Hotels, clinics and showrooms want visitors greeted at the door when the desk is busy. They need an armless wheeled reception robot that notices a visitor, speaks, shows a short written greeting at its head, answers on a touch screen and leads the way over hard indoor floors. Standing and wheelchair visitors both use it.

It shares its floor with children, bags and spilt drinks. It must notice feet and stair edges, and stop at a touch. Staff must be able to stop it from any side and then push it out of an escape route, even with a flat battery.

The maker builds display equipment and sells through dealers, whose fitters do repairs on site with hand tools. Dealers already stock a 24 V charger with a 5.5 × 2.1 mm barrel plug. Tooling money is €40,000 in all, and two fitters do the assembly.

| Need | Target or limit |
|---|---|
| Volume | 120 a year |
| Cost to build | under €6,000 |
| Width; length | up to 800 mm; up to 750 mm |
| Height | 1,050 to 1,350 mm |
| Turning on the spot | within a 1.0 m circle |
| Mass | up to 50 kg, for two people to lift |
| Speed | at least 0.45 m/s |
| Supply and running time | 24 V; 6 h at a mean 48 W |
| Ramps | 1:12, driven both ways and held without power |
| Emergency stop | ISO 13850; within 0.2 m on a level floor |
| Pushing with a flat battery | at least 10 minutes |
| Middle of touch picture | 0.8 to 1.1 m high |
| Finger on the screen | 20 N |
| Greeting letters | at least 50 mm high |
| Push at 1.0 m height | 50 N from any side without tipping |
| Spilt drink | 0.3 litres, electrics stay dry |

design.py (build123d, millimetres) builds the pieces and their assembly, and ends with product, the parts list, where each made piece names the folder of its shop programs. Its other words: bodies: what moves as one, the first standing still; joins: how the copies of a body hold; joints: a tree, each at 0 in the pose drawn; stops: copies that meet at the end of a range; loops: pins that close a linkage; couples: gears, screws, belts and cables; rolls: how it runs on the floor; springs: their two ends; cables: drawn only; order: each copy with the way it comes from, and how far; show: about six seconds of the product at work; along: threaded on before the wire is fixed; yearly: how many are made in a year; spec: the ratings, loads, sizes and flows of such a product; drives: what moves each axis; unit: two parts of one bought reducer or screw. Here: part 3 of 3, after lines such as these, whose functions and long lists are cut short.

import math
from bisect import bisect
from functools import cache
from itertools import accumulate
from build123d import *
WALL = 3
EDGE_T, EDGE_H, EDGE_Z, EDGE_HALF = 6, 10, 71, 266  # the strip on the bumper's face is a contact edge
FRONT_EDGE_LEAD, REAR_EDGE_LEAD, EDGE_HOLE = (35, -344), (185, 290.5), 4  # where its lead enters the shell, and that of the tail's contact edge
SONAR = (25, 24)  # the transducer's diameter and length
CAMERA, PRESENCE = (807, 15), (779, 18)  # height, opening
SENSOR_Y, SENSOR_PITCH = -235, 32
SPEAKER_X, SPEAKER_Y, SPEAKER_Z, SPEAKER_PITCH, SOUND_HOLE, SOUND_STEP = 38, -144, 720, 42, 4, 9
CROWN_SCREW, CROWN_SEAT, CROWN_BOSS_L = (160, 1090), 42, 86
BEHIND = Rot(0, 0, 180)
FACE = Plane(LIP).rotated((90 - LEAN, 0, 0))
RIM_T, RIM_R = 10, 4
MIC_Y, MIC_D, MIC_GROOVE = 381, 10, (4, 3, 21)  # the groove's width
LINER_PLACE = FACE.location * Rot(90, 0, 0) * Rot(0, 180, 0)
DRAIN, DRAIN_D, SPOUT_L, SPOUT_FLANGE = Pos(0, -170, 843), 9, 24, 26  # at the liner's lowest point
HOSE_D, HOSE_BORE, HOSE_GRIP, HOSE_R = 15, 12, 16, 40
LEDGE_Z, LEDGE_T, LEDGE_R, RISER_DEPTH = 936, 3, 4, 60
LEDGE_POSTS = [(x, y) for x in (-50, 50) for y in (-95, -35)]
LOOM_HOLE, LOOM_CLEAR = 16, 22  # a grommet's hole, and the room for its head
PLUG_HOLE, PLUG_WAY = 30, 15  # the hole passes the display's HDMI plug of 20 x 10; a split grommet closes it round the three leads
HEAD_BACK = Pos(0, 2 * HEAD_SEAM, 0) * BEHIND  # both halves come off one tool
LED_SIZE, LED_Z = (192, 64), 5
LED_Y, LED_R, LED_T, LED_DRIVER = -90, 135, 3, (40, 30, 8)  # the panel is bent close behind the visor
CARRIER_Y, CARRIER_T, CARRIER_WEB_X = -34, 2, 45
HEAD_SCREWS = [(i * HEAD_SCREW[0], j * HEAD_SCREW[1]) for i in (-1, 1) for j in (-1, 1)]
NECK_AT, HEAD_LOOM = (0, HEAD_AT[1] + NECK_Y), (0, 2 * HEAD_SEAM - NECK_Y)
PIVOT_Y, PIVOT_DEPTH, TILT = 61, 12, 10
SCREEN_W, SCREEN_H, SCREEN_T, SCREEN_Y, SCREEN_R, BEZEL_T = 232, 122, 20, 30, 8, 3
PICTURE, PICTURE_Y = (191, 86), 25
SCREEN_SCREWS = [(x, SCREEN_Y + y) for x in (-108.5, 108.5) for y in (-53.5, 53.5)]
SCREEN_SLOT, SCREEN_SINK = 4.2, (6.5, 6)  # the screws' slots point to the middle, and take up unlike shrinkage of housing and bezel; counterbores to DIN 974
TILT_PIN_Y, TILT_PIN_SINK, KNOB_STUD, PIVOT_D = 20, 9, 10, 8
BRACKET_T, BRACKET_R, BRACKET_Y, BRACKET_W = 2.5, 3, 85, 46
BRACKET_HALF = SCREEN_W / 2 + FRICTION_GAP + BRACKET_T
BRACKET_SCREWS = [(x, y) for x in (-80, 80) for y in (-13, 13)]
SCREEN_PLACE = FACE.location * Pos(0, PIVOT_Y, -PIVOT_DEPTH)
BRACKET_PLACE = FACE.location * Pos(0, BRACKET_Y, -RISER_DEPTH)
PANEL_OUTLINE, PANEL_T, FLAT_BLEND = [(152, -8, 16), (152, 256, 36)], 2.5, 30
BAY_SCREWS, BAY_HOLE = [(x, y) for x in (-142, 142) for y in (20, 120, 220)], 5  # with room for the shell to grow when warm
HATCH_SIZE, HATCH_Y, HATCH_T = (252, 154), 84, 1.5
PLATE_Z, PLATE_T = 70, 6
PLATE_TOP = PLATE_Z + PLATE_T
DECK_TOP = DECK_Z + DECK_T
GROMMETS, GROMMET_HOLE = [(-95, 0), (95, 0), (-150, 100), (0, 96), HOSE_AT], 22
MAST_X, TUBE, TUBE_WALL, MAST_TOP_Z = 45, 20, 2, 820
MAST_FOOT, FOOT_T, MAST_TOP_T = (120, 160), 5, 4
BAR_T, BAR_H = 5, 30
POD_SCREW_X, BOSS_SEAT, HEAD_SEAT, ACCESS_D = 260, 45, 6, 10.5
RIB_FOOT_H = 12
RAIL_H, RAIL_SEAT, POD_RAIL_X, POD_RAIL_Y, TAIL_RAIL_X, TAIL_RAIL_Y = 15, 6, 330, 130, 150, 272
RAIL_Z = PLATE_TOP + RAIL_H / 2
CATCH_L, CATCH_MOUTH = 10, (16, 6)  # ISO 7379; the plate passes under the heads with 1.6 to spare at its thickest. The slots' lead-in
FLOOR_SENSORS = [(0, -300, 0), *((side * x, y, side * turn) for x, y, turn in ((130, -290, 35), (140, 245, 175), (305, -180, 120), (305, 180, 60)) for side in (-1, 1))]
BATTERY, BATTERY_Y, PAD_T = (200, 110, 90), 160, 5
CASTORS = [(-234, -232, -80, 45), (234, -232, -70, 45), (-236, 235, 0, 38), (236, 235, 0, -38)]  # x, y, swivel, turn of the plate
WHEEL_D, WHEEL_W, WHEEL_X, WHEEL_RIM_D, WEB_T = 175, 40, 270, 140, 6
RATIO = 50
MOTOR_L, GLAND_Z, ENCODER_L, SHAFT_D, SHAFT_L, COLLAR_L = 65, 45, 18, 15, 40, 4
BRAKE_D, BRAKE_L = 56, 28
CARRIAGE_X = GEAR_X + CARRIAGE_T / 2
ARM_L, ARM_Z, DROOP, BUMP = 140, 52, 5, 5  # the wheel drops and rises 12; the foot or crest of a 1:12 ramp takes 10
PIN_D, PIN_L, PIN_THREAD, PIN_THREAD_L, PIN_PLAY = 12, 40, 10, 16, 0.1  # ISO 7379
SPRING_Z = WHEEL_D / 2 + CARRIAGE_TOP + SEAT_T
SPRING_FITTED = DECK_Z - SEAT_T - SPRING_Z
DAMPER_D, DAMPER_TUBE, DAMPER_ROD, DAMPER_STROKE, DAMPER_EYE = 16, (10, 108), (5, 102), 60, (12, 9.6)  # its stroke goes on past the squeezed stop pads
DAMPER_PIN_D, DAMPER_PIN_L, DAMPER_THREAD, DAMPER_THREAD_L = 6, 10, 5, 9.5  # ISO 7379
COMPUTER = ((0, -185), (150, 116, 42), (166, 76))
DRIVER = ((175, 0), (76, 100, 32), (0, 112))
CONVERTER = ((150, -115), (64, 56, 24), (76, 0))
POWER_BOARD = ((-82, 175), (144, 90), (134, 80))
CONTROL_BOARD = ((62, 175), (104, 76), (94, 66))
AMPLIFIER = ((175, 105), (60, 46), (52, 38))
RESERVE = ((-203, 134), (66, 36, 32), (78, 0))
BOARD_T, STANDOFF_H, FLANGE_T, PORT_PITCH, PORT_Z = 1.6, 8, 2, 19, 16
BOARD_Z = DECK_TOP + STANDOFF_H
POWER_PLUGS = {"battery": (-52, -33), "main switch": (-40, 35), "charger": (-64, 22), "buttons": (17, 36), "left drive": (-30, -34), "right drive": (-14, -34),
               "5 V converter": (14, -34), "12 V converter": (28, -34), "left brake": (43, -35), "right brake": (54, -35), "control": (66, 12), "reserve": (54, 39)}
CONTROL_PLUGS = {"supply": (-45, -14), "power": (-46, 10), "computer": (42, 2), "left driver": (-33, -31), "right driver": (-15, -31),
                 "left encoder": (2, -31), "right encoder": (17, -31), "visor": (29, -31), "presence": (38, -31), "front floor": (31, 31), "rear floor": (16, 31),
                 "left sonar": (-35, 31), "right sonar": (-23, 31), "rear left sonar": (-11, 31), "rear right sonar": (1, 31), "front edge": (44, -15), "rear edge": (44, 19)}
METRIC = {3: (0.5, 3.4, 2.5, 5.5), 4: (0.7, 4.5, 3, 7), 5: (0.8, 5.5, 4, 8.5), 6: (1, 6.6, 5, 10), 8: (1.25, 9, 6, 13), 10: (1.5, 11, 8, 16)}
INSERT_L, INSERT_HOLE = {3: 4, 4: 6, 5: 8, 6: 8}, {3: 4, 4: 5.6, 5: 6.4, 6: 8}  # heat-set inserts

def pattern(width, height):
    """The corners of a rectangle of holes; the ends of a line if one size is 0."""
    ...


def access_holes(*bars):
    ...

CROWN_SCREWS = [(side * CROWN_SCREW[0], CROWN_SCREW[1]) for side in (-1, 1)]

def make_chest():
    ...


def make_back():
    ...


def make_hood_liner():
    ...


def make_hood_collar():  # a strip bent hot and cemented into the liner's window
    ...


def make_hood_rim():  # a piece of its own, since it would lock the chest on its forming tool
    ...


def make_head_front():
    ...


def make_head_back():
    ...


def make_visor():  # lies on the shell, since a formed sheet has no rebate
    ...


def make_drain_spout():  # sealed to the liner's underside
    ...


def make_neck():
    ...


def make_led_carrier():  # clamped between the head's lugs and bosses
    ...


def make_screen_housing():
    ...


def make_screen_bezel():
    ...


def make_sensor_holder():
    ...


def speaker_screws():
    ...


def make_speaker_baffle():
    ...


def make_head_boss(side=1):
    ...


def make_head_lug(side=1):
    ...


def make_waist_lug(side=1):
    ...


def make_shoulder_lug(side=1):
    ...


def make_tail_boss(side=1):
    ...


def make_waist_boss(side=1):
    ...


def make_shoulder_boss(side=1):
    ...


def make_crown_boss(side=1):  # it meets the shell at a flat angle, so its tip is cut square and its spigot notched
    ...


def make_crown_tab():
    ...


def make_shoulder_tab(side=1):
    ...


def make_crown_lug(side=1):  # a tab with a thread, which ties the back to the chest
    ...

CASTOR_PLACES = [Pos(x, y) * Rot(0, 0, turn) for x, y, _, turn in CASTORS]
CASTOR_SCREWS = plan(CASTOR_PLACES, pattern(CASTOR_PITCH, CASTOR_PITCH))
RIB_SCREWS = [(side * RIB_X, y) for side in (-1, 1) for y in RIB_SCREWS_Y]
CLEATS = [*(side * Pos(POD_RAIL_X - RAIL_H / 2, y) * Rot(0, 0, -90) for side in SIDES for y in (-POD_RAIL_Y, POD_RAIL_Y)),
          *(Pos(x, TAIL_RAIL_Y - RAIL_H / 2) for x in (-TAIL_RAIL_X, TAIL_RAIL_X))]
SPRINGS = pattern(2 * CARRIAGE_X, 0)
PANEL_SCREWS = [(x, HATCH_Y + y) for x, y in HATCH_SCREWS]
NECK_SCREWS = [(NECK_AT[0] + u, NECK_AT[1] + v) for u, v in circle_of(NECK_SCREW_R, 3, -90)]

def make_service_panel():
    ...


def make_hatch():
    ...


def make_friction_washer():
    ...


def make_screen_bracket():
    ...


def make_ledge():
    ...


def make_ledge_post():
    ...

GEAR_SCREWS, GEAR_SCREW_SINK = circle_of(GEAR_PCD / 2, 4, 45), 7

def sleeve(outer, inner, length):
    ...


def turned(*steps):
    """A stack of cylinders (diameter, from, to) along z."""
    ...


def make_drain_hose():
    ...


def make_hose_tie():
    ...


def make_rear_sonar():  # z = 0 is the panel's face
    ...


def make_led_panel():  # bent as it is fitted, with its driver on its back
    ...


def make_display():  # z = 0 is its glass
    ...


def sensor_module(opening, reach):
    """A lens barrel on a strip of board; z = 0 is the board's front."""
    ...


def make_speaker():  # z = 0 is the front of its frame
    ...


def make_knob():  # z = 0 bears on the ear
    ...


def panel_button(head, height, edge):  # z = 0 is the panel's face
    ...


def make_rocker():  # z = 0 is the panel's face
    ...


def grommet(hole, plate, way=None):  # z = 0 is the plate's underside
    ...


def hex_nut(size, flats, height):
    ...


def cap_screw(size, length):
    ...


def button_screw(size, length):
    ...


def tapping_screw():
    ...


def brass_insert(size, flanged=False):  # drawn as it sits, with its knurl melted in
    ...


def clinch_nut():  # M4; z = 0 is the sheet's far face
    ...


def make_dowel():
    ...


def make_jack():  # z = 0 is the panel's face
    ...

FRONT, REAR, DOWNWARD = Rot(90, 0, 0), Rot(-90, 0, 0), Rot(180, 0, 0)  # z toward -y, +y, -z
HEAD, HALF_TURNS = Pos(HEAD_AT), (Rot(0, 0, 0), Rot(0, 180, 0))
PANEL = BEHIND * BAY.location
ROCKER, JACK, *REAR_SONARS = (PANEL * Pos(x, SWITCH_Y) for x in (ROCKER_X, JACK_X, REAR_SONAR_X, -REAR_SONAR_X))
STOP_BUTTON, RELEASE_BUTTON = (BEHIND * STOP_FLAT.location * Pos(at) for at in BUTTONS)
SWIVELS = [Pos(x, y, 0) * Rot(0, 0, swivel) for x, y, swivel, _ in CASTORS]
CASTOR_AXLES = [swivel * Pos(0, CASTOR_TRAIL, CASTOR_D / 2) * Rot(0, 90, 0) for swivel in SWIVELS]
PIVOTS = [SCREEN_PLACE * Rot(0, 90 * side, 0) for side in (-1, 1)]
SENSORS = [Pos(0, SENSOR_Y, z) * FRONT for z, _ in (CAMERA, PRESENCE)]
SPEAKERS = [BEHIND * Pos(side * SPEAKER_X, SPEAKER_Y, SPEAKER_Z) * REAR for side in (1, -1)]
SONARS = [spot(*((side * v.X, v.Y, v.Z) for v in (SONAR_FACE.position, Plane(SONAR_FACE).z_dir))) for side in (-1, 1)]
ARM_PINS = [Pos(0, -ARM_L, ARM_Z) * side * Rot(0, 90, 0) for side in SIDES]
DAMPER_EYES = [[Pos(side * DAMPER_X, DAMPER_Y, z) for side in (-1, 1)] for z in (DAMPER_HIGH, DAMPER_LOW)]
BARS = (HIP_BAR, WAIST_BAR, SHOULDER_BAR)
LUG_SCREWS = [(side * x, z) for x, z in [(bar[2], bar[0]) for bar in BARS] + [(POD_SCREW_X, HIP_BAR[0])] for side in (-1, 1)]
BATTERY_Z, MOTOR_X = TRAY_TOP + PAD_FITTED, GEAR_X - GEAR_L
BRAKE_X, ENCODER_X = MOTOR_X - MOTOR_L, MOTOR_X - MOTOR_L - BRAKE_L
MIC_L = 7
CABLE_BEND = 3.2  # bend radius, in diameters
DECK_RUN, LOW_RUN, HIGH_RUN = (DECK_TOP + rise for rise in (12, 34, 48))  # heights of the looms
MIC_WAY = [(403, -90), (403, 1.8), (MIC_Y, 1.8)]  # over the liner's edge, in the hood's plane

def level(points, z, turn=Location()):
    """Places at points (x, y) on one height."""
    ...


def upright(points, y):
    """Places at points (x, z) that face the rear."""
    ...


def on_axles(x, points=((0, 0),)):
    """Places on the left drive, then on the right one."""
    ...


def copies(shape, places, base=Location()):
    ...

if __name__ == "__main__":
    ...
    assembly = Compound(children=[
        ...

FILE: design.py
        BEHIND * make_tail_boss(-1),  # Right tail boss-1
        PANEL * Pos(0, 0, -PANEL_T) * make_service_panel(),  # Service panel-1
        *copies(clinch_nut(), level(PANEL_SCREWS, -PANEL_T, DOWNWARD), PANEL),  # Hatch nut
        PANEL * Pos(0, HATCH_Y) * make_hatch(),  # Hatch-1
        *copies(button_screw(4, 6), level(PANEL_SCREWS, HATCH_T), PANEL),  # Hatch screw
        *copies(clinch_nut(), level(BAY_SCREWS, -PANEL_T, DOWNWARD), PANEL),  # Panel nut
        *copies(button_screw(4, 8), level(BAY_SCREWS, WALL), PANEL),  # Panel screw
        *copies(make_rear_sonar(), REAR_SONARS),  # Rear sonar
        ROCKER * make_rocker(),  # Main switch-1
        JACK * make_jack(),  # Charging socket-1
        JACK * Pos(0, 0, -PANEL_T - 4) * hex_nut(8, 13, 4),  # Socket nut-1
        make_chest(),  # Chest-1
        make_waist_lug(-1),  # Left waist lug-1
        make_waist_lug(),  # Right waist lug-1
        make_shoulder_lug(-1),  # Left shoulder lug-1
        make_shoulder_lug(),  # Right shoulder lug-1
        make_shoulder_tab(-1),  # Left shoulder tab-1
        make_shoulder_tab(),  # Right shoulder tab-1
        make_crown_lug(-1),  # Left crown lug-1
        make_crown_lug(),  # Right crown lug-1
        make_crown_tab(),  # Crown tab-1
        make_sensor_holder(),  # Sensor holder-1
        SENSORS[0] * sensor_module(CAMERA[1], 26),  # Camera-1
        SENSORS[1] * sensor_module(PRESENCE[1], 28),  # Presence sensor-1
        *copies(tapping_screw(), [sensor * place for sensor in SENSORS for place in level(pattern(SENSOR_PITCH, 0), -BOARD_T, DOWNWARD)]),  # Sensor screw
        BEHIND * make_back(),  # Back-1
        BEHIND * make_waist_boss(),  # Left waist boss-1
        BEHIND * make_waist_boss(-1),  # Right waist boss-1
        BEHIND * make_shoulder_boss(),  # Left shoulder boss-1
        BEHIND * make_shoulder_boss(-1),  # Right shoulder boss-1
        BEHIND * make_crown_boss(),  # Left crown boss-1
        BEHIND * make_crown_boss(-1),  # Right crown boss-1
        STOP_BUTTON * panel_button(40, 30, 8),  # Stop button-1
        RELEASE_BUTTON * panel_button(22, 10, 1),  # Release button-1
        *copies(hex_nut(22, 27, 5), [button * Pos(0, 0, -WALL - 5) for button in (STOP_BUTTON, RELEASE_BUTTON)]),  # Stop button nut
        BEHIND * make_speaker_baffle(),  # Speaker baffle-1
        *copies(make_speaker(), SPEAKERS),  # Speaker
        *copies(tapping_screw(), upright(speaker_screws(), SPEAKER_Y + FLANGE_T), BEHIND),  # Speaker screw
        *copies(brass_insert(5, flanged=True), upright(LUG_SCREWS, TUBE / 2) + upright(CROWN_SCREWS, 0)),  # Lug insert
        *copies(button_screw(5, 12), upright(LUG_SCREWS, TUBE / 2 + BAR_T)),  # Lug screw
        *copies(button_screw(5, 50), upright(access_holes(*BARS), TUBE / 2 + BAR_T + BOSS_SEAT) + upright(CROWN_SCREWS, CROWN_SEAT)),  # Boss screw
        *copies(brass_insert(5, flanged=True), level(RIB_SCREWS, PLATE_TOP, DOWNWARD)),  # Foot insert
        *copies(button_screw(5, 12), level(RIB_SCREWS, PLATE_Z, DOWNWARD)),  # Foot screw
        *copies(button_screw(5, 16), [cleat * Pos(0, RAIL_H / 2 + RAIL_SEAT, RAIL_Z) * REAR for cleat in CLEATS]),  # Skirt screw
        FACE.location * make_hood_rim(),  # Hood rim-1
        LINER_PLACE * make_hood_liner(),  # Hood liner-1
        LINER_PLACE * make_hood_collar(),  # Hood collar-1
        make_drain_spout(),  # Drain spout-1
        make_drain_hose(),  # Drain hose-1
        DRAIN * Pos(0, 0, HOSE_GRIP / 2 - SPOUT_L) * make_hose_tie(),  # Hose tie-1
        FACE.location * Pos(0, MIC_Y, RIM_T - MIC_L) * turned((MIC_D - 0.3, 0, MIC_L)),  # Microphone-1
        make_ledge(),  # Ledge-1
        *copies(make_ledge_post(), level(LEDGE_POSTS, MAST_TOP_Z + MAST_TOP_T)),  # Ledge post
        *copies(button_screw(5, 12), level(LEDGE_POSTS, LEDGE_Z) + level(LEDGE_POSTS, MAST_TOP_Z, DOWNWARD)),  # Ledge screw
        Pos(*NECK_AT, LEDGE_Z - LEDGE_T) * grommet(LOOM_HOLE, LEDGE_T),  # Ledge grommet-1
        BRACKET_PLACE * Pos(0, 0, -LEDGE_T) * grommet(PLUG_HOLE, LEDGE_T + BRACKET_T, PLUG_WAY),  # Bracket grommet-1
        HEAD * make_neck(),  # Neck-1
        HEAD * HEAD_BACK * make_head_back(),  # Head back-1
        *copies(make_head_boss(), HALF_TURNS, HEAD * HEAD_BACK),  # Left head boss
        *copies(make_head_boss(-1), HALF_TURNS, HEAD * HEAD_BACK),  # Right head boss
        HEAD * make_head_front(),  # Head front-1
        *copies(make_head_lug(-1), HALF_TURNS, HEAD),  # Left head lug
        *copies(make_head_lug(), HALF_TURNS, HEAD),  # Right head lug
        HEAD * make_visor(),  # Visor-1
        HEAD * make_led_carrier(),  # LED carrier-1
        HEAD * make_led_panel(),  # LED panel-1
        *copies(brass_insert(3), upright(HEAD_SCREWS, CARRIER_Y - CARRIER_T), HEAD),  # Head insert
        *copies(cap_screw(3, 12), upright(HEAD_SCREWS, CARRIER_Y + HEAD_SEAT), HEAD),  # Head screw
        *copies(brass_insert(4), level(NECK_SCREWS, LEDGE_Z, DOWNWARD)),  # Neck insert
        *copies(cap_screw(4, 8), level(NECK_SCREWS, LEDGE_Z - LEDGE_T, DOWNWARD)),  # Neck screw
        BRACKET_PLACE * make_screen_bracket(),  # Screen bracket-1
        *copies(clinch_nut(), level(BRACKET_SCREWS, -LEDGE_T, DOWNWARD), BRACKET_PLACE),  # Bracket nut
        *copies(button_screw(4, 8), level(BRACKET_SCREWS, BRACKET_T), BRACKET_PLACE),  # Bracket screw

        SCREEN_PLACE * make_screen_housing(),  # Screen housing-1
        SCREEN_PLACE * make_screen_bezel(),  # Screen bezel-1
        SCREEN_PLACE * Pos(0, PICTURE_Y, SCREEN_T / 2 - BEZEL_T) * make_display(),  # Display-1
        *copies(brass_insert(3), level(SCREEN_SCREWS, 1, DOWNWARD), SCREEN_PLACE),  # Bezel insert
        *copies(cap_screw(3, 10), level(SCREEN_SCREWS, SCREEN_SINK[1] - SCREEN_T / 2, DOWNWARD), SCREEN_PLACE),  # Bezel screw
        *copies(brass_insert(6), [pivot * Pos(0, 0, SCREEN_W / 2) for pivot in PIVOTS]),  # Pivot insert
        *copies(make_friction_washer(), [pivot * Pos(0, 0, SCREEN_W / 2) for pivot in PIVOTS]),  # Friction washer
        *copies(make_dowel(), [pivot * Pos(0, TILT_PIN_Y, SCREEN_W / 2 - TILT_PIN_SINK) for pivot in PIVOTS]),  # Tilt pin
        *copies(sleeve(PIVOT_D, 6.2, 3), [pivot * Pos(0, 0, BRACKET_HALF - 3) for pivot in PIVOTS]),  # Pivot bush
        *copies(make_knob(), [pivot * Pos(0, 0, BRACKET_HALF) for pivot in PIVOTS]),  # Knob
    ])


# ---------------------------------------------------------------- product

def named(name, first, last=None):
    """Copies first to last of a piece."""
    return [f"{name}-{k}" for k in range(first, (last or first) + 1)]


def of_drive(k, **counts):
    """The copies that belong to drive k: 1 is the left one, 2 the right."""
    return [copy for name, count in counts.items() for copy in named(name.replace("_", " "), count * (k - 1) + 1, count * k)]


def made(material, finish, *names, **words):
    return {name: {"folder": name.lower().replace(" ", "_"), "material": material, "finish": finish, **words} for name in names}


def standard(size, *names):
    return {name: {"bought": size} for name in names}


def unit(name, material, finish, grams, *threads):
    return {"bought": name, "material": material, "finish": finish, "grams": grams, "threads": list(threads)}


def thread(size, start, end, at=(0, 0), male=False, pitch=None):
    return {"male": male, "d": size, "pitch": pitch or METRIC[size][0], "from": [*at, start], "to": [*at, end]}


def put(names, way, travel):
    return {"put": [names] if isinstance(names, str) else names, "from": list(way), "travel": travel}


def led_in(names, *moves):
    return {"put": names, "path": list(moves)}


def first(*names):
    return {"put": list(names)}


def point(place, x=0, y=0, z=0):
    return (place * Pos(x, y, z)).position


def axis_of(place):
    return point(place, z=1) - place.position


GEARMOTOR = "brushless DC motor 24 V 60 W 3000 rpm with planetary gearbox 50:1 on an 80 mm flange, spring-applied brake 24 V 4 W 0.1 N m that opens from 18 V, Hall sensors and encoder 32 ppr"
DRIVE_WHEEL = "drive wheel 175 x 40, solid rubber tyre on an aluminium centre"
CASTOR = "swivel plate castor 50 mm, nylon wheel with a polyurethane tread, 40 kg"
DAMPER = "hydraulic damper 16 with eyes of 6, 185 long, stroke 60, 0.5 N s/mm both ways"
ALUMINIUM, SHEET, STEEL = "aluminium 6061-T6", "aluminium 5052-H32", "mild steel S235"
HANDS = ("Left", "Right")
PIECES = {
    **made("ABS", "white paint", "Cowl", "Apron", "Pod", "Tail", "Chest", "Back", "Hood rim", "Head front", "Head back"),
    **made("ABS", "black plastic", "Hood collar"),
    **made("PA12", "black paint", "Nose trim"),
    **made("ABS", "#d5dad4 paint", "Hood liner"),
    **made("acrylic", "#1b1b22 plastic", "Visor"),
    **made("PA12", "white paint", "Neck", "Screen housing", "Screen bezel"),
    **made("PA12", "#cfd4d6 paint", "Left sonar bezel", "Right sonar bezel"),
    **made("PA12", "white plastic", "Pod rail", "Pod lug", "Tail rail", "Sensor holder", "Speaker baffle", "LED carrier", "Spring seat", "Crown tab", "Drain spout",
           *(f"{hand} {name}" for hand in HANDS for name in ("apron rib", "cowl lug", "waist lug", "shoulder lug", "head lug", "crown lug", "shoulder tab", "pod tab",
                                                             "tail boss", "waist boss", "shoulder boss", "crown boss", "head boss"))),
    **made(ALUMINIUM, "aluminium", "Base plate", "Deck", "Battery tray", "Left carriage", "Right carriage", "Pivot block", "Cleat", "Deck post", "Ledge post"),
    **made(SHEET, "aluminium", "Battery strap", "Battery stop"),
    **made(SHEET, "white paint", "Service panel", "Hatch", "Ledge"),
    **made(SHEET, "black paint", "Screen bracket"),
    **made(STEEL, "dark grey paint", "Ballast", "Mast foot", "Mast tube", "Mast top", "Hip bar", "Waist bar", "Shoulder bar"),
    **made(STEEL, "zinc steel", "Hub washer"),
    **made("steel C45", "blackened steel", "Hub"),
    **made("spring steel", "steel", "Spring"),
    **made("rubber NBR", "black rubber", "Stop pad", "Friction washer"),
    **made("foam", "black rubber", "Battery pad", "Side pad"),
    **made("FR4", "green plastic", "Power board", "Control board"),
    "Gearhead": unit(GEARMOTOR, "steel", "aluminium", 950, *(thread(6, 0, -16, at) for at in GEAR_SCREWS)),
    "Output shaft": unit(GEARMOTOR, "steel", "steel", 550, thread(5, SHAFT_L, SHAFT_L - 15)),
    "Motor case": unit(GEARMOTOR, "aluminium", "black paint", 370),
    "Stator": unit(GEARMOTOR, "steel", "copper", 620),
    "Rotor": unit(GEARMOTOR, "steel", "steel", 365),
    "Brake": unit(GEARMOTOR, "steel", "black paint", 290),
    "Encoder": unit(GEARMOTOR, "ABS", "black plastic", 40),
    "Key": unit("parallel key DIN 6885 A 5 x 5 x 25", "steel", "steel", 5),
    "Bush": unit("flanged sintered bronze bush 12 x 16 x 12, flange 20 x 2", "sintered bronze", "bronze", 9),
    "Pivot pin": unit("shoulder screw ISO 7379 12 x 40, M10", "steel", "blackened steel", 60, thread(PIN_THREAD, -PIN_L, -PIN_L - PIN_THREAD_L, male=True)),
    "Tray catch": unit("shoulder screw ISO 7379 8 x 10, M6", "steel", "blackened steel", 11, thread(6, -CATCH_L, -CATCH_L - 11, male=True)),
    "Damper pin": unit("shoulder screw ISO 7379 6 x 10, M5", "steel", "blackened steel", 6, thread(DAMPER_THREAD, -DAMPER_PIN_L, -DAMPER_PIN_L - DAMPER_THREAD_L, male=True)),
    "Damper tube": unit(DAMPER, "steel", "black paint", 70),
    "Damper rod": unit(DAMPER, "steel", "chrome", 22),
    "Wheel centre": unit(DRIVE_WHEEL, "aluminium", "aluminium", 440),
    "Tyre": unit(DRIVE_WHEEL, "rubber", "black rubber", 390),
    "Castor plate": unit(CASTOR, "steel", "zinc steel", 65),
    "Castor fork": unit(CASTOR, "steel", "zinc steel", 100),
    "Castor wheel": unit(CASTOR, "PA6", "#d9d6c8 plastic", 40),
    "Battery": unit("lithium-ion battery pack 24 V 15 Ah with protection board (BMS) and thermistor", "PVC", "blue plastic", 3000),
    "Reserve pack": unit("primary lithium pack 24 V 0.85 Ah, 8 cells CR2 with PTC protection in a flanged case", "ABS", "black plastic", 120),
    "Drain hose": {**unit("silicone hose 12 x 15, 810 long", "silicone", "clear", 62), "tube": HOSE_D},
    "Hose tie": unit("cable tie 3.6 x 100", "PA6", "black plastic", 0.5),
    **{f"{end} contact edge": unit("self-adhesive pressure-sensitive contact edge 10 x 6 with an end resistor of 8k2, cut to length", "TPE", "white plastic", 32) for end in ("Front", "Rear")},
    "Grommet": unit("rubber grommet 17 x 22 for 4 mm plate", "rubber", "black rubber", 2),
    "Ledge grommet": unit("rubber grommet 11 x 16 for 3 mm plate", "rubber", "black rubber", 1),
    "Bracket grommet": unit("split rubber grommet 15 x 30 for 5.5 mm plate", "rubber", "black rubber", 7),
    "Cable tie": unit("releasable cable tie 3.6 x 200", "PA6", "black plastic", 1),
    "Computer": unit("fanless computer 12 V 15 W with Wi-Fi", "aluminium", "black paint", 900),
    "Motor driver": unit("brushless motor driver 24 V 8 A with a fault output", "aluminium", "dark grey paint", 260),
    "5 V converter": unit("DC-DC converter 24 V to 5 V 5 A", "aluminium", "aluminium", 130),
    "12 V converter": unit("DC-DC converter 24 V to 12 V 5 A", "aluminium", "aluminium", 130),
    "Amplifier": unit("class D audio amplifier module 12 V 2 x 5 W", "FR4", "blue plastic", 35),
    "Standoff": unit("brass hexagon standoff M3 x 8, male and female", "brass", "brass", 2, thread(3, 0, -5, male=True), thread(3, STANDOFF_H, STANDOFF_H - 6)),
    "Sonar": unit("closed-face ultrasonic range sensor 5 V 40 kHz, 2 m, beam 120 deg upright by 70 across", "aluminium", "#cfd4d6 paint", 18),
    "Rear sonar": unit("snap-in closed-face ultrasonic range sensor 5 V 40 kHz, 2 m, beam 120 deg upright by 70 across", "PA6", "#cfd4d6 paint", 14),
    "Floor sensor": unit("time-of-flight drop and obstacle sensor 5 V 0.3 W, 8 x 8 zones over 60 x 60 deg, 2 m, I2C with a settable address", "ABS", "black plastic", 10),
    "Camera": unit("USB camera module 1280 x 720, 5 V 1 W", "FR4", "black plastic", 12),
    "Presence sensor": unit("infrared presence sensor module 5 V, 5 m", "FR4", "black plastic", 10),
    "Microphone": unit("electret microphone capsule 9.7 x 7", "aluminium", "black plastic", 1),
    "Speaker": unit("loudspeaker 53 mm, 4 ohm 5 W", "steel", "black paint", 110),
    "LED panel": unit("flexible LED dot matrix panel 16 x 48, 5 V 5 W, TTL serial input", "FR4", "black plastic", 90),
    "Display": unit("8 inch wide touch screen module 12 V 4 W, HDMI picture, USB touch", "glass", "#3f63b8 plastic", 260),
    "Knob": unit("fluted knob 44 with a stud M6 x 10", "PA6", "black plastic", 26, thread(6, 0, -KNOB_STUD, male=True)),
    "Pivot bush": unit("brass spacer ring 6.2 x 8 x 3", "brass", "brass", 0.5),
    "Stop button": unit("latching emergency stop button 22 mm, two normally closed contacts with positive opening, 24 V 3 A", "PA6", "red plastic", 45, thread(22, 0, -14, male=True, pitch=1)),
    "Release button": unit("momentary push button 22 mm, normally open, 24 V 3 A", "PA6", "black plastic", 30, thread(22, 0, -14, male=True, pitch=1)),
    "Stop button nut": unit("panel nut M22 x 1", "PA6", "black plastic", 2, thread(22, 0, 5, pitch=1)),
    "Main switch": unit("snap-in rocker switch 22 x 28, 24 V 20 A", "PA6", "black plastic", 16),
    **{name: unit(f"{kind} heat-set insert M{size} x {INSERT_L[size]} for a hole of {INSERT_HOLE[size]}", "brass", "brass", grams, thread(size, 0, -INSERT_L[size]))
       for name, kind, size, grams in (("Lug insert", "flanged brass", 5, 1.2), ("Foot insert", "flanged brass", 5, 1.2), ("Neck insert", "brass", 4, 0.7), ("Pivot insert", "brass", 6, 1.6))},
    **standard("JACK 5.5x2.1", "Charging socket"),
    **standard("ISO4035 M8x1", "Socket nut"),
    **standard("BEARING 6005", "Bearing outer ring", "Bearing inner ring"),
    **standard("ISO2338 6x12", "Tilt pin", "Block dowel"),
    **standard("ISO4762 M3x6", "Board screw", "Floor screw"),
    **standard("ISO4762 M3x12", "Head screw"),
    **standard("ISO4762 M3x10", "Bezel screw"),
    **standard("ISO4762 M4x6", "Unit screw"),
    **standard("ISO4762 M4x8", "Neck screw"),
    **standard("ISO4762 M5x8", "Battery screw", "Castor screw"),
    **standard("ISO4762 M5x10", "Seat screw"),
    **standard("ISO4762 M5x12", "Wheel screw"),
    **standard("ISO4762 M5x16", "Hub screw", "Tray screw"),
    **standard("ISO4762 M5x20", "Cleat screw"),
    **standard("ISO4762 M6x16", "Block screw"),
    **standard("ISO4762 M6x30", "Gearhead screw"),
    **standard("ISO4762 M8x20", "Post screw", "Ballast screw"),
    **standard("ISO4762 M8x25", "Mast screw"),
    **standard("ISO7380 M4x6", "Hatch screw"),
    **standard("ISO7380 M4x8", "Bracket screw", "Panel screw"),
    **standard("CLINCH M4", "Hatch nut", "Panel nut", "Bracket nut"),
    **standard("ISO7380 M5x12", "Ledge screw", "Lug screw", "Foot screw"),
    **standard("ISO7380 M5x16", "Skirt screw"),
    **standard("ISO7380 M5x50", "Boss screw"),
    **standard("TAPPING 2.9x9.5", "Sensor screw", "Speaker screw"),
    **standard("INSERT M3x4", "Head insert", "Bezel insert"),
}

DRIVES = {1: "left", 2: "right"}
CARRIAGES = {k: f"{hand} carriage-1" for k, hand in enumerate(HANDS, 1)}
CASTOR_NAMES = ("front left", "front right", "rear left", "rear right")
BODIES = {
    "chassis": ["Base plate-1"],
    **{f"{hand} carriage": [CARRIAGES[k], f"Damper pin-{2 * k}", *of_drive(k, Bush=2, Spring_seat=1, Seat_screw=1, Bearing_outer_ring=1, Gearhead=1, Motor_case=1, Stator=1, Brake=1, Encoder=1, Gearhead_screw=4)]
       for k, hand in DRIVES.items()},
    **{f"{hand} wheel": of_drive(k, Output_shaft=1, Key=1, Bearing_inner_ring=1, Hub=1, Hub_washer=1, Hub_screw=1, Wheel_centre=1, Tyre=1, Wheel_screw=4) for k, hand in DRIVES.items()},
    **{f"{hand} {part.lower()}": named(part, k) for k, hand in DRIVES.items() for part in ("Rotor", "Damper tube", "Damper rod")},
    **{f"{name} fork": named("Castor fork", k) for k, name in enumerate(CASTOR_NAMES, 1)},
    **{f"{name} castor": named("Castor wheel", k) for k, name in enumerate(CASTOR_NAMES, 1)},
    "screen": ["Screen housing-1", "Screen bezel-1", "Display-1", *named("Bezel insert", 1, 4), *named("Bezel screw", 1, 4),
               *(copy for name in ("Pivot insert", "Friction washer", "Tilt pin", "Pivot bush", "Knob") for copy in named(name, 1, 2))],
}

X, Y, Z = Vector(1, 0, 0), Vector(0, 1, 0), Vector(0, 0, 1)
JOINTS = [
    *({"name": f"{hand} suspension", "type": "hinge", "on": "chassis", "moves": f"{hand} carriage", "at": point(pin, z=CARRIAGE_X), "axis": X,
       "range": [-DROOP, BUMP]} for hand, pin in zip(DRIVES.values(), ARM_PINS)),
    *({"name": f"{hand} {part}", "type": "hinge", "on": f"{hand} carriage", "moves": f"{hand} {part}", "at": place.position, "axis": X}
      for part, x in (("wheel", CARRIAGE_X), ("rotor", MOTOR_X)) for hand, place in zip(DRIVES.values(), on_axles(x))),
    *({"name": f"{hand} damper eye", "type": "hinge", "on": "chassis", "moves": f"{hand} damper tube", "at": eye.position, "axis": X} for hand, eye in zip(DRIVES.values(), DAMPER_EYES[0])),
    *({"name": f"{hand} damper", "type": "slide", "on": f"{hand} damper tube", "moves": f"{hand} damper rod", "at": point(eye, z=-DAMPER_TUBE[1]), "axis": Z,
       "range": [-DAMPER_STROKE / 2, DAMPER_STROKE / 2]} for hand, eye in zip(DRIVES.values(), DAMPER_EYES[0])),
    *({"name": f"{name} swivel", "type": "hinge", "on": "chassis", "moves": f"{name} fork", "at": point(swivel, z=PLATE_Z - 10), "axis": Z} for name, swivel in zip(CASTOR_NAMES, SWIVELS)),
    *({"name": f"{name} castor", "type": "hinge", "on": f"{name} fork", "moves": f"{name} castor", "at": axle.position, "axis": axis_of(axle)} for name, axle in zip(CASTOR_NAMES, CASTOR_AXLES)),
    {"name": "screen tilt", "type": "hinge", "on": "chassis", "moves": "screen", "at": SCREEN_PLACE.position, "axis": X, "range": [-TILT, TILT],
     "holds_by": ["Friction washer-1", "Screen bracket-1"]},
]


def pair(name, k=1):
    return [f"{hand} {name}-{k}" for hand in HANDS]


def joined(how, host, *guests):
    return [[guest, host, how] for guest in guests]


HEAD_LUGS, HEAD_BOSSES = ([f"{hand} head {name}-{k}" for hand, k in (("Right", 2), ("Left", 1), ("Left", 2), ("Right", 1))] for name in ("lug", "boss"))
# The screws of castors, pivots, gearheads, hubs, wheels, posts and ballast are set in threadlocker, which no join names
# Glue is cement between ABS and acrylic, epoxy on PA12 and metal, tape on pads, contact edges and displays, sealant on the drain's spout, and peelable silicone on sonars and microphone
JOINS = [
    *(join for k in DRIVES for join in [
        *joined("press", CARRIAGES[k], *of_drive(k, Bush=2)),
        *joined("press", f"Pivot block-{k}", *of_drive(k, Block_dowel=2)),
        *joined("press", f"Hub-{k}", f"Bearing inner ring-{k}"),
        *joined("weld", f"Mast tube-{k}", "Mast foot-1", "Mast top-1", "Hip bar-1", "Waist bar-1", "Shoulder bar-1"),
        *joined("glue", "Base plate-1", *of_drive(k, Stop_pad=2)),
        *joined("glue", "Battery tray-1", f"Battery pad-{k}"),
        *joined("glue", f"Battery strap-{k}", f"Battery pad-{k + 2}"),
        *joined("glue", "Battery-1", *named("Side pad", 2 * k + 1, 2 * k + 2)),
        *joined("glue", f"Battery stop-{k}", f"Side pad-{k}"),
        *joined("glue", f"Pod-{k}", f"Pod rail-{k}", f"Pod lug-{k}", *pair("pod tab", k)),
        *joined("glue", pair("sonar bezel")[k - 1], f"Sonar-{k}"),
        *joined("press", pair("cowl lug")[k - 1], f"Lug insert-{k}"),
        *joined("press", pair("waist lug")[k - 1], f"Lug insert-{k + 2}"),
        *joined("press", pair("shoulder lug")[k - 1], f"Lug insert-{k + 4}"),
        *joined("press", f"Pod lug-{k}", f"Lug insert-{k + 6}"),
        *joined("press", pair("apron rib")[k - 1], *named("Foot insert", 2 * k - 1, 2 * k)),
        *joined("press", pair("crown lug")[k - 1], f"Lug insert-{k + 8}"),
    ]),
    *joined("glue", "Cowl-1", "Nose trim-1", *pair("sonar bezel"), *pair("cowl lug"), *pair("apron rib")),
    *joined("glue", "Apron-1", "Front contact edge-1", *pair("apron rib")),
    *joined("glue", "Tail-1", "Tail rail-1", "Rear contact edge-1", *pair("tail boss")),
    *joined("glue", "Chest-1", "Sensor holder-1", "Hood rim-1", *pair("waist lug"), *pair("shoulder lug"), *pair("crown lug"), *pair("shoulder tab"), "Crown tab-1"),
    *joined("glue", "Back-1", "Speaker baffle-1", *pair("waist boss"), *pair("shoulder boss"), *pair("crown boss")),
    *joined("glue", "Hood rim-1", "Hood liner-1", "Microphone-1"),
    *joined("glue", "Hood liner-1", "Hood collar-1", "Drain spout-1"),
    *joined("press", "Drain spout-1", "Drain hose-1"),
    *joined("tie", "Drain hose-1", "Hose tie-1"),
    *joined("glue", "Head front-1", "Visor-1", *HEAD_LUGS),
    *joined("glue", "Head back-1", "Neck-1", *HEAD_BOSSES),
    *joined("glue", "Screen housing-1", *named("Tilt pin", 1, 2)),
    *joined("glue", "Screen bezel-1", "Display-1"),
    *joined("glue", "LED carrier-1", "LED panel-1"),
    *joined("press", "Service panel-1", *named("Hatch nut", 1, 4), *named("Panel nut", 1, 6)),
    *joined("press", "Ledge-1", *named("Bracket nut", 1, 4)),
    *joined("tie", "Hip bar-1", "Cable tie-1"),
    *joined("tie", "Waist bar-1", "Cable tie-2"),
    *joined("snap", "Service panel-1", "Main switch-1", *named("Rear sonar", 1, 2)),
    *joined("press", "Neck-1", *named("Neck insert", 1, 3)),
    *([f"Head insert-{k}", lug, "press"] for k, lug in enumerate(HEAD_LUGS, 1)),
    *joined("press", "Screen bezel-1", *named("Bezel insert", 1, 4)),
    *joined("press", "Screen housing-1", *named("Pivot insert", 1, 2)),
]

OUT, BAY_OUT, STOP_OUT = FACE.z_dir, axis_of(PANEL), axis_of(STOP_BUTTON)


def drive_steps(k, outward):
    return [
        {"group": f"gearmotor {k}", "steps": [first(*of_drive(k, Gearhead=1, Output_shaft=1, Motor_case=1, Stator=1, Rotor=1, Brake=1, Encoder=1)), put(f"Key-{k}", Y * outward.X, 10)]},
        {"group": f"hub {k}", "steps": [first(f"Hub-{k}"), put(of_drive(k, Bearing_outer_ring=1, Bearing_inner_ring=1), -outward, 25)]},
        {"group": f"drive {k}", "steps": [
            first(CARRIAGES[k]), put(f"Bush-{2 * k - 1}", -outward, 15), put(f"Bush-{2 * k}", outward, 15),
            put(f"@gearmotor {k}", -outward, 50), put(of_drive(k, Gearhead_screw=4), outward, 40),
            put(f"@hub {k}", outward, 45), put(f"Hub washer-{k}", outward, 10), put(f"Hub screw-{k}", outward, 20),
            put(f"Spring seat-{k}", Z, 10), put(f"Seat screw-{k}", Z, 22), put(f"Spring-{k}", Z, 15)]},
        put(f"@drive {k}", -Z, 180), put(f"Pivot pin-{k}", outward, 70),
        put(of_drive(k, Damper_tube=1, Damper_rod=1), outward, 30), put(of_drive(k, Damper_pin=2), outward, 30),
        led_in(of_drive(k, Wheel_centre=1, Tyre=1), outward * 22, -Z * 120), put(of_drive(k, Wheel_screw=4), outward, 45),
    ]


def with_inserts(name, host, inserts, way):
    """A sintered piece with its heat-set inserts, built aside."""
    return {"group": name, "steps": [first(host), put(inserts, way, 12)]}


def pod_steps(k, outward):
    return [
        with_inserts(f"pod lug {k}", f"Pod lug-{k}", f"Lug insert-{k + 6}", Y),
        {"group": f"pod {k}", "steps": [first(f"Pod-{k}"), put(f"Pod rail-{k}", -outward, 90), put(f"@pod lug {k}", -outward, 60), put(pair("pod tab", k), -outward, 20)]},
        put(f"@pod {k}", outward, 120), put(of_drive(k, Skirt_screw=2), outward, 35),
    ]


# Bosses and rails find their places by their spigots; lugs and tabs are bonded in a jig
# For service, with the robot standing: the hatch uncovers fuses and plugs; the tail boards, the pods' upper screws and the battery's tray, which slides out backward
# With the chassis on blocks: a wheel comes off behind its pod, a whole drive drops out once its damper is off and its pivot pin drawn, and castors come off from below
ORDER = [
    first("Base plate-1"),
    *(put([f"Castor {part}-{k}" for part in ("plate", "fork", "wheel")], -Z, 20) for k in range(1, 5)),
    *(led_in(named("Castor screw", k + 1), -Z * 8.5, 2 * (Vector(screw) - CASTOR_PLACES[k // 4].position), -Z * 80) for k, screw in enumerate(CASTOR_SCREWS)),
    put(named("Floor sensor", 1, 9), -Z, 12), put(named("Floor screw", 1, 18), -Z, 25), put(named("Stop pad", 1, 4), -Z, 10),
    *(step for k in DRIVES for step in [
        {"group": f"block {k}", "steps": [first(f"Pivot block-{k}"), put(of_drive(k, Block_dowel=2), Z, 12)]}, put(f"@block {k}", -Z, 12)]),
    put(named("Block screw", 1, 8), Z, 20), put(named("Cleat", 1, 6), Z, 10), put(named("Cleat screw", 1, 12), Z, 25), put(named("Tray catch", 1, 2), Z, 15),
    put("Ballast-1", Z, 10), put(named("Ballast screw", 1, 2), -Z, 25),
    put(named("Deck post", 1, 12), Z, 10), put(named("Post screw", 1, 12), -Z, 25),
    {"group": "deck", "steps": [first("Deck-1"), put(named("Spring seat", 3, 4), -Z, 10), put(named("Seat screw", 3, 4), -Z, 22),
                                put(named("Cleat", 7, 8), -Z, 10), put(named("Cleat screw", 13, 16), -Z, 25)]},
    put("@deck", Z, 20), put(named("Post screw", 13, 20), Z, 25), put(named("Grommet", 1, 5), Z, 12),
    *drive_steps(1, -X), *drive_steps(2, X),
    *({"group": f"strap {k}", "steps": [first(f"Battery strap-{k}"), put(f"Battery pad-{k + 2}", Y, 30)]} for k in (1, 2)),
    {"group": "battery", "steps": [
        first("Battery tray-1"), put(named("Battery pad", 1, 2), Z, 10), put(named("Battery stop", 1, 2), Z, 10), put(named("Side pad", 1, 2), Z, 30), put("Battery-1", Z, 40),
        put(named("Side pad", 3, 4), -X, 10), put(named("Side pad", 5, 6), X, 10), put("@strap 1", Z, 105), put("@strap 2", Z, 105), put(named("Battery screw", 1, 8), Z, 12)]},
    put(["Computer-1", "5 V converter-1", "12 V converter-1", "Reserve pack-1", *named("Motor driver", 1, 2)], Z, 10), put(named("Unit screw", 1, 14), Z, 12),
    put(named("Standoff", 1, 14), Z, 10), put(["Power board-1", "Control board-1", "Amplifier-1"], Z, 10), put(named("Board screw", 1, 14), Z, 10),
    {"group": "mast", "steps": [first("Mast foot-1"), put(named("Mast tube", 1, 2), Z, 10), put("Mast top-1", Z, 10), put(["Hip bar-1", "Waist bar-1", "Shoulder bar-1"], Y, 10)]},
    put("@mast", Z, 20), put(named("Mast screw", 1, 4), Z, 30),
    {"group": "chest", "steps": [
        first("Chest-1"), put([*pair("waist lug"), *pair("shoulder lug"), *pair("crown lug"), *pair("shoulder tab"), "Crown tab-1"], Y, 60),
        put(named("Lug insert", 3, 6) + named("Lug insert", 9, 10), Y, 12),
        put("Sensor holder-1", Y, 40), put(["Camera-1", "Presence sensor-1"], Y, 35), put(named("Sensor screw", 1, 4), Y, 15)]},
    put("@chest", -Y, 300), put(named("Lug screw", 3, 6), Y, 15),
    {"group": "hood", "steps": [first("Hood rim-1"), put("Microphone-1", OUT, 12), put("Hood liner-1", -OUT, 10), put("Hood collar-1", -OUT, 60), put("Drain spout-1", -Z, 10)]},
    put("@hood", OUT, 230),
    {"group": "ledge", "steps": [first("Ledge-1"), put(named("Bracket nut", 1, 4), -OUT, 5), put(named("Ledge post", 1, 4), -Z, 10), put(named("Ledge screw", 1, 4), Z, 15),
                                 put("Screen bracket-1", OUT, 10), put(named("Bracket screw", 1, 4), OUT, 10),
                                 put("Ledge grommet-1", Z, 12), put("Bracket grommet-1", OUT, 12)]},
    put("@ledge", OUT, 240),
    *(led_in(named("Ledge screw", k, k + 1), -Z * 70, X * across, Y * 400) for k, across in ((5, 50), (7, -50))),
    with_inserts("neck", "Neck-1", named("Neck insert", 1, 3), -Z),
    {"group": "head back", "steps": [first("Head back-1"), put(HEAD_BOSSES, -Y, 80), put("@neck", -Z, 30)]},
    {"group": "face", "steps": [first("LED carrier-1"), put("LED panel-1", -Y, 40)]},
    {"group": "head", "steps": [
        first("Head front-1"), put("Visor-1", -Y, 100), put(HEAD_LUGS, Y, 80), put(named("Head insert", 1, 4), Y, 10),
        put("@face", Y, 90), put("@head back", Y, 40), put(named("Head screw", 1, 4), Y, 120)]},
    led_in(["@head"], Z * 3, -Y * 320), led_in(named("Neck screw", 1, 3), -Z * 180, Y * 350),
    {"group": "bezel", "steps": [first("Screen bezel-1"), put(named("Bezel insert", 1, 4), -OUT, 10), put("Display-1", -OUT, 10)]},
    {"group": "screen", "steps": [
        first("Screen housing-1"), put("@bezel", OUT, 20), put(named("Bezel screw", 1, 4), -OUT, 20),
        *(put(f"{name}-{k}", way, 12) for k, way in ((1, -X), (2, X)) for name in ("Pivot insert", "Friction washer", "Tilt pin"))]},
    led_in(["@screen"], FACE.y_dir * 12, OUT * 50),
    *(led_in([f"{name}-{k}"], way * 13, FACE.y_dir * 40, OUT * 80) for k, way in ((1, -X), (2, X)) for name in ("Pivot bush", "Knob")),
    {"put": ["Drain hose-1"], "in_place": "threaded"}, {"put": ["Hose tie-1", *named("Cable tie", 1, 2)], "in_place": "tied"},
    {"group": "cowl", "steps": [
        first("Cowl-1"), put("Nose trim-1", -Y, 15), put(pair("sonar bezel"), Y, 60), *(put(f"Sonar-{k}", axis_of(sonar), 30) for k, sonar in enumerate(SONARS, 1)),
        put(pair("cowl lug"), Y, 60), put(named("Lug insert", 1, 2), Y, 12),
        put("Apron-1", Y, 160), put("Front contact edge-1", -Y, 15), put(pair("apron rib"), Y, 100), put(named("Foot insert", 1, 4), -Z, 12)]},
    put("@cowl", -Y, 360), put(named("Lug screw", 1, 2), Y, 15), put(named("Foot screw", 1, 4), -Z, 15),
    *pod_steps(1, -X), *pod_steps(2, X), put(named("Lug screw", 7, 8), Y, 15),
    {"group": "back", "steps": [
        first("Back-1"), put([*pair("waist boss"), *pair("shoulder boss"), *pair("crown boss")], -Y, 130), put("Speaker baffle-1", -Y, 40),
        put(named("Speaker", 1, 2), -Y, 10), put(named("Speaker screw", 1, 8), -Y, 15),
        put(["Stop button-1", "Release button-1"], STOP_OUT, 50), put(named("Stop button nut", 1, 2), -STOP_OUT, 45)]},
    put("@back", Y, 220), put(named("Boss screw", 3, 8), Y, 140),
    put("@battery", Y, 220), put(named("Tray screw", 1, 2), Z, 15),
    {"group": "bay", "steps": [
        first("Service panel-1"), put(named("Hatch nut", 1, 4) + named("Panel nut", 1, 6), -BAY_OUT, 5),
        put(["Main switch-1", "Charging socket-1", *named("Rear sonar", 1, 2)], BAY_OUT, 50), put("Socket nut-1", -BAY_OUT, 45)]},
    {"group": "tail", "steps": [first("Tail-1"), put(["Tail rail-1", *pair("tail boss")], -Y, 150), put("Rear contact edge-1", Y, 15),
                                put("@bay", -Y, 100), put(named("Panel screw", 1, 6), BAY_OUT, 12)]},
    put("@tail", Y, 320), put(named("Boss screw", 1, 2), Y, 165), put(named("Skirt screw", 5, 6), Y, 40),
    put("Hatch-1", BAY_OUT, 40), put(named("Hatch screw", 1, 4), BAY_OUT, 30),
]


def lead(d, colour, *corners, starts_on="chassis", ends_on="chassis", held=1):
    """A cable in straight runs, bent round each corner. Its first or last points may ride on a moving body."""
    corners = [Vector(corner) for corner in corners]
    ways = [(b - a).normalized() for a, b in zip(corners, corners[1:])]
    points = [(corners[0], ways[0])]
    for corner, before, after in zip(corners[1:], ways, ways[1:]):
        setback = CABLE_BEND * d * math.tan(math.radians(before.get_angle(after)) / 2)
        points += [(corner - before * setback, before), (corner + after * setback, after)]
    points.append((corners[-1], ways[-1]))
    bodies = [starts_on] * held + ["chassis"] * (len(points) - 2 * held) + [ends_on] * held
    return {"d": d, "finish": f"{colour} rubber", "through": [[name, *place] for name, place in zip(bodies, points)]}


def plug(board, plugs, name, height):
    """Out of a plug and straight up."""
    x, y = (a + b for a, b in zip(board[0], plugs[name]))
    return [(x, y, BOARD_Z + BOARD_T + 1), (x, y, height)]


def power(name, height=LOW_RUN):
    return plug(POWER_BOARD, POWER_PLUGS, name, height)


def control(name, height=LOW_RUN):
    return plug(CONTROL_BOARD, CONTROL_PLUGS, name, height)


def amplifier(x, y):
    x, y = AMPLIFIER[0][0] + x, AMPLIFIER[0][1] + y
    return [(x, y, BOARD_Z + BOARD_T + 10), (x, y, HIGH_RUN)]


def driver(side, y, clear_of=24):
    x = DRIVER[0][0] - DRIVER[1][0] / 2 - 8
    return [(side * x, y, DECK_RUN), (side * (x - clear_of), y, DECK_RUN)]


def converter(side, x):
    y = CONVERTER[0][1] + CONVERTER[1][1] / 2 + 8
    return [(side * (CONVERTER[0][0] + x), y + reach, DECK_RUN) for reach in (0, 20)]


def computer(port, reach=24):
    y = COMPUTER[0][1] + COMPUTER[1][1] / 2 - 1
    return [(port * PORT_PITCH, y + step, DECK_TOP + PORT_Z) for step in (0, reach)]


def mast(x, y, low, high):
    return [(x, y, low), (x, y, high)]


def tied(x, d, low, high, side=-1):
    """Up the mast, along the front or the back of its cross bars."""
    return mast(x, (TUBE + BAR_T) / 2 + side * ((BAR_T + d) / 2 + 0.4), low, high)


def behind(place, depth, reach):
    """Out of the back of a unit."""
    return [point(place, z=-depth), point(place, z=-depth - reach)]


def drive_leads(side, hand):
    """Motor, brake and encoder leads loop from the carriage to the deck's grommet, with slack for the travel."""
    x, carriage = GROMMETS[1][0], f"{hand} carriage"
    motor, encoder = (side * (MOTOR_X - GLAND_Z), -side * 10, WHEEL_D / 2 + 43), (side * (ENCODER_X - ENCODER_L / 2), 0, WHEEL_D / 2 + 31)
    brake = (side * (BRAKE_X - BRAKE_L / 2), 0, WHEEL_D / 2 + BRAKE_D / 2 + 5)
    return [
        lead(6, "black", motor, (motor[0], -side * 85, motor[2]), (side * (x + 6), -side * 85, 180), (side * (x + 3), 0, 180), (side * (x + 3), 0, HIGH_RUN + 6),
             (side * (x + 3), -40, HIGH_RUN + 6), *driver(side, -40, 31)[::-1], starts_on=carriage),
        lead(4, "grey", encoder, (encoder[0], 0, 150), (side * 66, -50, 150), (side * (x - 6), -50, 190), (side * (x - 4), -2, 190), (side * (x - 4), -2, HIGH_RUN),
             (side * (x - 8), 96, HIGH_RUN), *control(f"{hand} encoder", HIGH_RUN)[::-1], starts_on=carriage),
        lead(3, "yellow", brake, (brake[0], 0, 145), (brake[0], 60, 145), (side * (x - 2), 60, 190), (side * (x - 2), 4.5, 190), (side * (x - 2), 4.5, HIGH_RUN + 14),
             (side * (x - 2), 110, HIGH_RUN + 14), *power(f"{hand} brake", HIGH_RUN + 14)[::-1], starts_on=carriage),
    ]


# The floor sensors share one I2C bus, which bears 400 pF: their lead, of 100 pF/m at most, runs on from plug to plug
FLOOR_CHAIN = {1: 0, 2: 0, 5: 1, 6: 2, 7: 3, 8: 4}  # a sensor of FLOOR_SENSORS, and the one before it
FLOOR_RUN, FLOOR_BESIDE = PLATE_TOP + RIB_FOOT_H + 5, 3.2  # the lead passes over the feet of the apron's ribs


def floor_lead(x, y):
    """From the first floor sensor of a chain: that in front runs under the deck to its middle grommet, those behind rise past its edge."""
    if y > 0:
        return lead(3, "grey", (x, y, PLATE_TOP + 2), (x, y, HIGH_RUN - 14), (0.7 * x, 226, HIGH_RUN), *control("rear floor", HIGH_RUN)[::-1])
    return lead(3, "grey", (x, y, PLATE_TOP + 2), (x, y, 198), *mast(*GROMMETS[3], 198, HIGH_RUN + 8), *control("front floor", HIGH_RUN + 8)[::-1])


def floor_link(k):
    """From a floor sensor to the one before it, low over the base plate and clear of the battery's way out."""
    start, end = (Vector(FLOOR_SENSORS[i][:2]) for i in (k, FLOOR_CHAIN[k]))
    beside = (end - start).normalized() * FLOOR_BESIDE
    start, end = start + beside, end - beside
    return lead(3, "grey", *mast(start.X, start.Y, PLATE_TOP + 2, FLOOR_RUN), *mast(end.X, end.Y, FLOOR_RUN, PLATE_TOP + 2))


def edge_leads():
    """From the contact edges, through their shells and up round the rim of the base plate."""
    (x, y), (u, v), (lane, grommet_y) = FRONT_EDGE_LEAD, REAR_EDGE_LEAD, GROMMETS[3]
    return [lead(2, "grey", (x, y, EDGE_Z), (x, y + 5, EDGE_Z), (x, y + 15, RAIL_Z), *mast(x, y + 50, RAIL_Z, 192), (lane, -110, 192),
                 *mast(lane, grommet_y + 4, 192, HIGH_RUN + 16), *control("front edge", HIGH_RUN + 16)[::-1]),
            lead(2, "grey", (u, v, EDGE_Z), *mast(u, v - 7, EDGE_Z, 110), (u, v - 45, LOW_RUN), *control("rear edge")[::-1])]


def button_lead(button, side, pole):
    """One core, up the back of the mast and behind the hood's liner, with slack to draw the back off. The stop's two channels keep to either side."""
    terminal, run = [point(button * Rot(0, 0, -90 * side), -4 * pole, -reach, -32) for reach in (32, 7.5)], HIGH_RUN + 28 + 1.5 * pole
    pins, x = [Vector(corner) + (3 * side, 1.5 * pole, 0) for corner in power("buttons", run)], 14 * side + 1.2 * pole
    return lead(2, "yellow", *pins, (x, 80, run), *tied(x, 2, run, 780, 1), *mast(x, 55, 780, 580), *mast(x, 95, 580, 820), (terminal[0].X + 1.2 * pole, 130, 1020), *terminal)


def reserve_lead(colour, pole):
    """One core, round the rear edge of the power board."""
    x, y, run = RESERVE[0][0] + 2.75 * pole, RESERVE[0][1] + RESERVE[1][1] / 2, LOW_RUN + 1.5 * pole
    pins = [Vector(corner) + X * 2.75 * pole for corner in power("reserve", run)]
    return lead(2, colour, (x, y, PORT_RUN), (x, y + 38, PORT_RUN), (-160, 226, run), *pins[::-1])


def display_lead(d, colour, x, *corners):
    """Through the mast's top, the liner's window and the bracket's grommet; the three lie side by side."""
    return lead(d, colour, *corners, *mast(x, -30, 780, 850), *behind(BRACKET_PLACE * Pos(x, 0), -46, 120)[::-1], ends_on="screen")


PORT_RUN = DECK_TOP + PORT_Z
HEAD_PLUG = point(HEAD, 0, LED_Y + LED_T + LED_DRIVER[2], LED_Z)
MIC_RUN = [*computer(-1), (-8, -60, PORT_RUN), *mast(-8, 6, PORT_RUN, 850), *mast(0, 92, 940, 1050), *(point(FACE.location, 0, y, z) for y, z in MIC_WAY)]
# Rails
#   24 V from the battery, fuse 15 A, main switch; the charging socket feeds the battery through a fuse of 5 A and a diode
#   24 V stop circuit in two channels, each with its own fuse of 0.5 A, contact in the stop button, pair of cores, two relay coils and sense line
#   24 V drives, 7.6 A rated and 16 A peak, through one relay of each channel in series, with a switched precharge and a sense line: a driver of 8 A for each motor
#   24 V from ahead of the main switch, or from the reserve pack if the battery is flat, through a fuse of 0.75 A each and the release button:
#     while this is held, the brakes are off and the robot can be pushed, on the reserve for more than an hour in all
#   24 V to both converters through a fuse of 7.5 A; it stays on when the stop button is pressed
#   12 V 5 A from the right converter: computer, display and amplifier (two speakers)
# The computer's ports: control board, amplifier, camera, microphone
#   5 V 5 A from the left converter: control board (encoders, four sonars, nine floor sensors, two contact edges, presence sensor, driver inputs) and LED panel
#   The return is tied to the chassis at one plated screw hole of the power board
CABLES = [
    lead(6, "red", (-BATTERY[0] / 2 - 9, BATTERY_Y, BATTERY_Z + 70), (GROMMETS[2][0], BATTERY_Y, BATTERY_Z + 70), (*GROMMETS[2], BATTERY_Z + 70), (*GROMMETS[2], LOW_RUN),
         *power("battery")[::-1]),
    lead(5, "red", *power("main switch", 300), (ROCKER.position.X, 150, 380), *behind(ROCKER, 20, 40)[::-1]),
    lead(4, "red", *power("charger", 340), *behind(JACK, 13, 50)[::-1]),
    reserve_lead("red", -1), reserve_lead("black", 1),
    *(button_lead(button, side, pole) for button, side in ((STOP_BUTTON, -1), (RELEASE_BUTTON, 0), (STOP_BUTTON, 1)) for pole in (-1, 1)),
    *(floor_link(k) if k in FLOOR_CHAIN else floor_lead(x, y) for k, (x, y, _) in enumerate(FLOOR_SENSORS)), *edge_leads(),
    *(lead(4, "grey", *control(f"rear {hand} sonar", 300), (sonar.position.X, 150, 360), *behind(sonar, 22, 40)[::-1]) for hand, sonar in zip(DRIVES.values(), REAR_SONARS)),
    lead(4, "grey", *power("control"), *control("power")[::-1]),
    lead(5, "red", *power("left drive"), *driver(-1, 18)[::-1]),
    lead(5, "red", *power("right drive", 262), (-50, 104, DECK_RUN), (105, 104, DECK_RUN), *driver(1, 18)[::-1]),
    *drive_leads(-1, "left"), *drive_leads(1, "right"),
    lead(4, "grey", *control("left driver"), (20, 88, DECK_RUN + 7), (-112, 88, DECK_RUN + 7), *driver(-1, 36, 16)[::-1]),
    lead(4, "grey", *control("right driver"), (113, 90, DECK_RUN + 7), *driver(1, 36, 16)[::-1]),
    lead(4, "red", *power("5 V converter"), (-70, 100, DECK_RUN + 14), (-70, -59, DECK_RUN), *converter(-1, -18)[::-1]),
    lead(4, "red", *power("12 V converter"), (-22, 112, DECK_RUN + 7), (70, 112, DECK_RUN + 7), (70, -59, DECK_RUN), *converter(1, -18)[::-1]),
    lead(4, "orange", *converter(1, -6), (100, -59, DECK_RUN + 20), (100, -104, PORT_RUN), *computer(3)[::-1]),
    lead(4, "orange", *converter(1, 18), (167, -56, HIGH_RUN), *amplifier(8, -17)[::-1]),
    lead(4, "orange", *converter(-1, 0), (-76, -59, DECK_RUN + 14), (-76, 88, LOW_RUN), (0, 118, LOW_RUN), *control("supply")[::-1]),
    lead(4, "black", *control("computer", HIGH_RUN + 24), (76, 60, HIGH_RUN + 24), (76, -92, LOW_RUN), *computer(2, 34)[::-1]),
    lead(3, "black", *computer(1, 32), (82, -86, LOW_RUN + 7), (82, 50, LOW_RUN + 7), *amplifier(-8, -17)[::-1]),
    *(lead(3, "black", *amplifier(8 * side, 17), (22 * side, 70 - 8 * side, HIGH_RUN + 14), *tied(22 * side, 3, HIGH_RUN + 14, 690, 1),
           *mast(SPEAKER_X * side, 45, 690, 600), *mast(SPEAKER_X * side, 80, 600, SPEAKER_Z), point(speaker, z=28))  # with slack to draw the back off
      for side, speaker in zip((-1, 1), SPEAKERS)),
    *(lead(4, "grey", *control(f"{hand} sonar", HIGH_RUN + 22), (26 * side, 40, HIGH_RUN + 22), *mast(26 * side, -14, HIGH_RUN + 22, 370), *behind(sonar, SONAR[1], 35)[::-1])
      for side, hand, sonar in zip((-1, 1), DRIVES.values(), SONARS)),
    lead(3, "grey", *control("presence", HIGH_RUN + 30), (11, 40, HIGH_RUN + 30), *tied(11, 3, HIGH_RUN + 30, 750), (30, -165, 770), *behind(SENSORS[1], 7, 25)[::-1]),
    lead(4, "black", *computer(-2), (-13, -60, PORT_RUN), *tied(-13, 4, PORT_RUN, 770), (-30, -165, 795), *behind(SENSORS[0], 7, 25)[::-1]),
    display_lead(6, "black", 0, *computer(0)[:1], *tied(1.5, 6, PORT_RUN, 690)),

    display_lead(4, "black", -5.2, *computer(-3), (-18, -60, PORT_RUN), *tied(-18, 4, PORT_RUN, 690)),
    display_lead(3, "orange", 5.2, *converter(1, 6), (110, -59, HIGH_RUN + 10), (17, -45, HIGH_RUN + 10), *tied(17, 3, HIGH_RUN + 10, 690)),
    lead(3, "grey", *control("visor", HIGH_RUN + 38), (6.5, 40, HIGH_RUN + 38), *tied(6.5, 3, HIGH_RUN + 38, 720), *mast(3, NECK_AT[1], 800, HEAD_PLUG.Z), HEAD_PLUG + X * 3),
    lead(4, "orange", *converter(-1, 18), (-110, -59, HIGH_RUN), (-4, -45, HIGH_RUN), *tied(-4, 4, HIGH_RUN, 720), *mast(-3, NECK_AT[1], 800, HEAD_PLUG.Z), HEAD_PLUG - X * 3),
    *(lead(1.2, colour, *(Vector(corner) + X * across for corner in MIC_RUN)) for colour, across in (("red", -0.7), ("black", 0.7))),
]

product = {
    "name": "Wheeled reception robot",
    "yearly": 120,
    "pieces": PIECES,
    "bodies": BODIES,
    "joins": JOINS,
    "joints": JOINTS,
    "stops": [
        *({"joint": f"{hand} suspension", "at": at, "between": [CARRIAGES[k], pad]} for k, hand in DRIVES.items() for at, pad in zip((-DROOP, BUMP), of_drive(k, Stop_pad=2))),
        *({"joint": "screen tilt", "at": at, "between": ["Tilt pin-1", "Screen bracket-1"]} for at in (-TILT, TILT)),
    ],
    "couples": [{"follows": f"{hand} rotor", "drive": f"{hand} wheel", "ratio": RATIO, "between": [f"Rotor-{k}", f"Output shaft-{k}"], "unit": True} for k, hand in DRIVES.items()],
    "loops": [{"between": [f"{hand} damper rod", f"{hand} carriage"], "at": eye.position, "axis": X} for hand, eye in zip(DRIVES.values(), DAMPER_EYES[1])],
    "drives": [{"joint": f"{hand} wheel", "by": [f"Stator-{k}", f"Rotor-{k}"], "rated": 8, "peak": 16, "speed": 360, "brake": True} for k, hand in DRIVES.items()],
    "springs": [{"copy": f"Spring-{k}", "from": [f"{DRIVES[k]} carriage", [x, y, SPRING_Z]], "to": ["chassis", [x, y, SPRING_Z + SPRING_FITTED]]} for k, (x, y) in enumerate(SPRINGS, 1)],
    "rolls": {"along": -Y, "wheels": [*([f"{hand} wheel", f"Tyre-{k}"] for k, hand in DRIVES.items()),
                                    *([f"{name} castor", f"Castor wheel-{k}"] for k, name in enumerate(CASTOR_NAMES, 1))]},
    "cables": CABLES,
    "order": ORDER,
    "show": [
        {"move": {f"{name} swivel": -castor[2] for name, castor in zip(CASTOR_NAMES[:2], CASTORS)}, "seconds": 0.6},
        {"move": {"roll": 600}, "seconds": 2},
        {"light": True, "seconds": 0.6},
        {"move": {"screen tilt": TILT}, "seconds": 0.7},
        {"move": {"screen tilt": -TILT}, "seconds": 0.9},
        {"move": {"roll": 0, "screen tilt": 0}, "seconds": 2},
    ],
    "spec": {"size": [700, None, 1200], "grams": 47000, "volts": 24, "watts": 48, "run_hours": 6,
             "loads": [{"on": "Display-1", "newtons": 20, "way": -OUT, "at": point(SCREEN_PLACE, y=PICTURE_Y, z=SCREEN_T / 2 - BEZEL_T)}]},
}
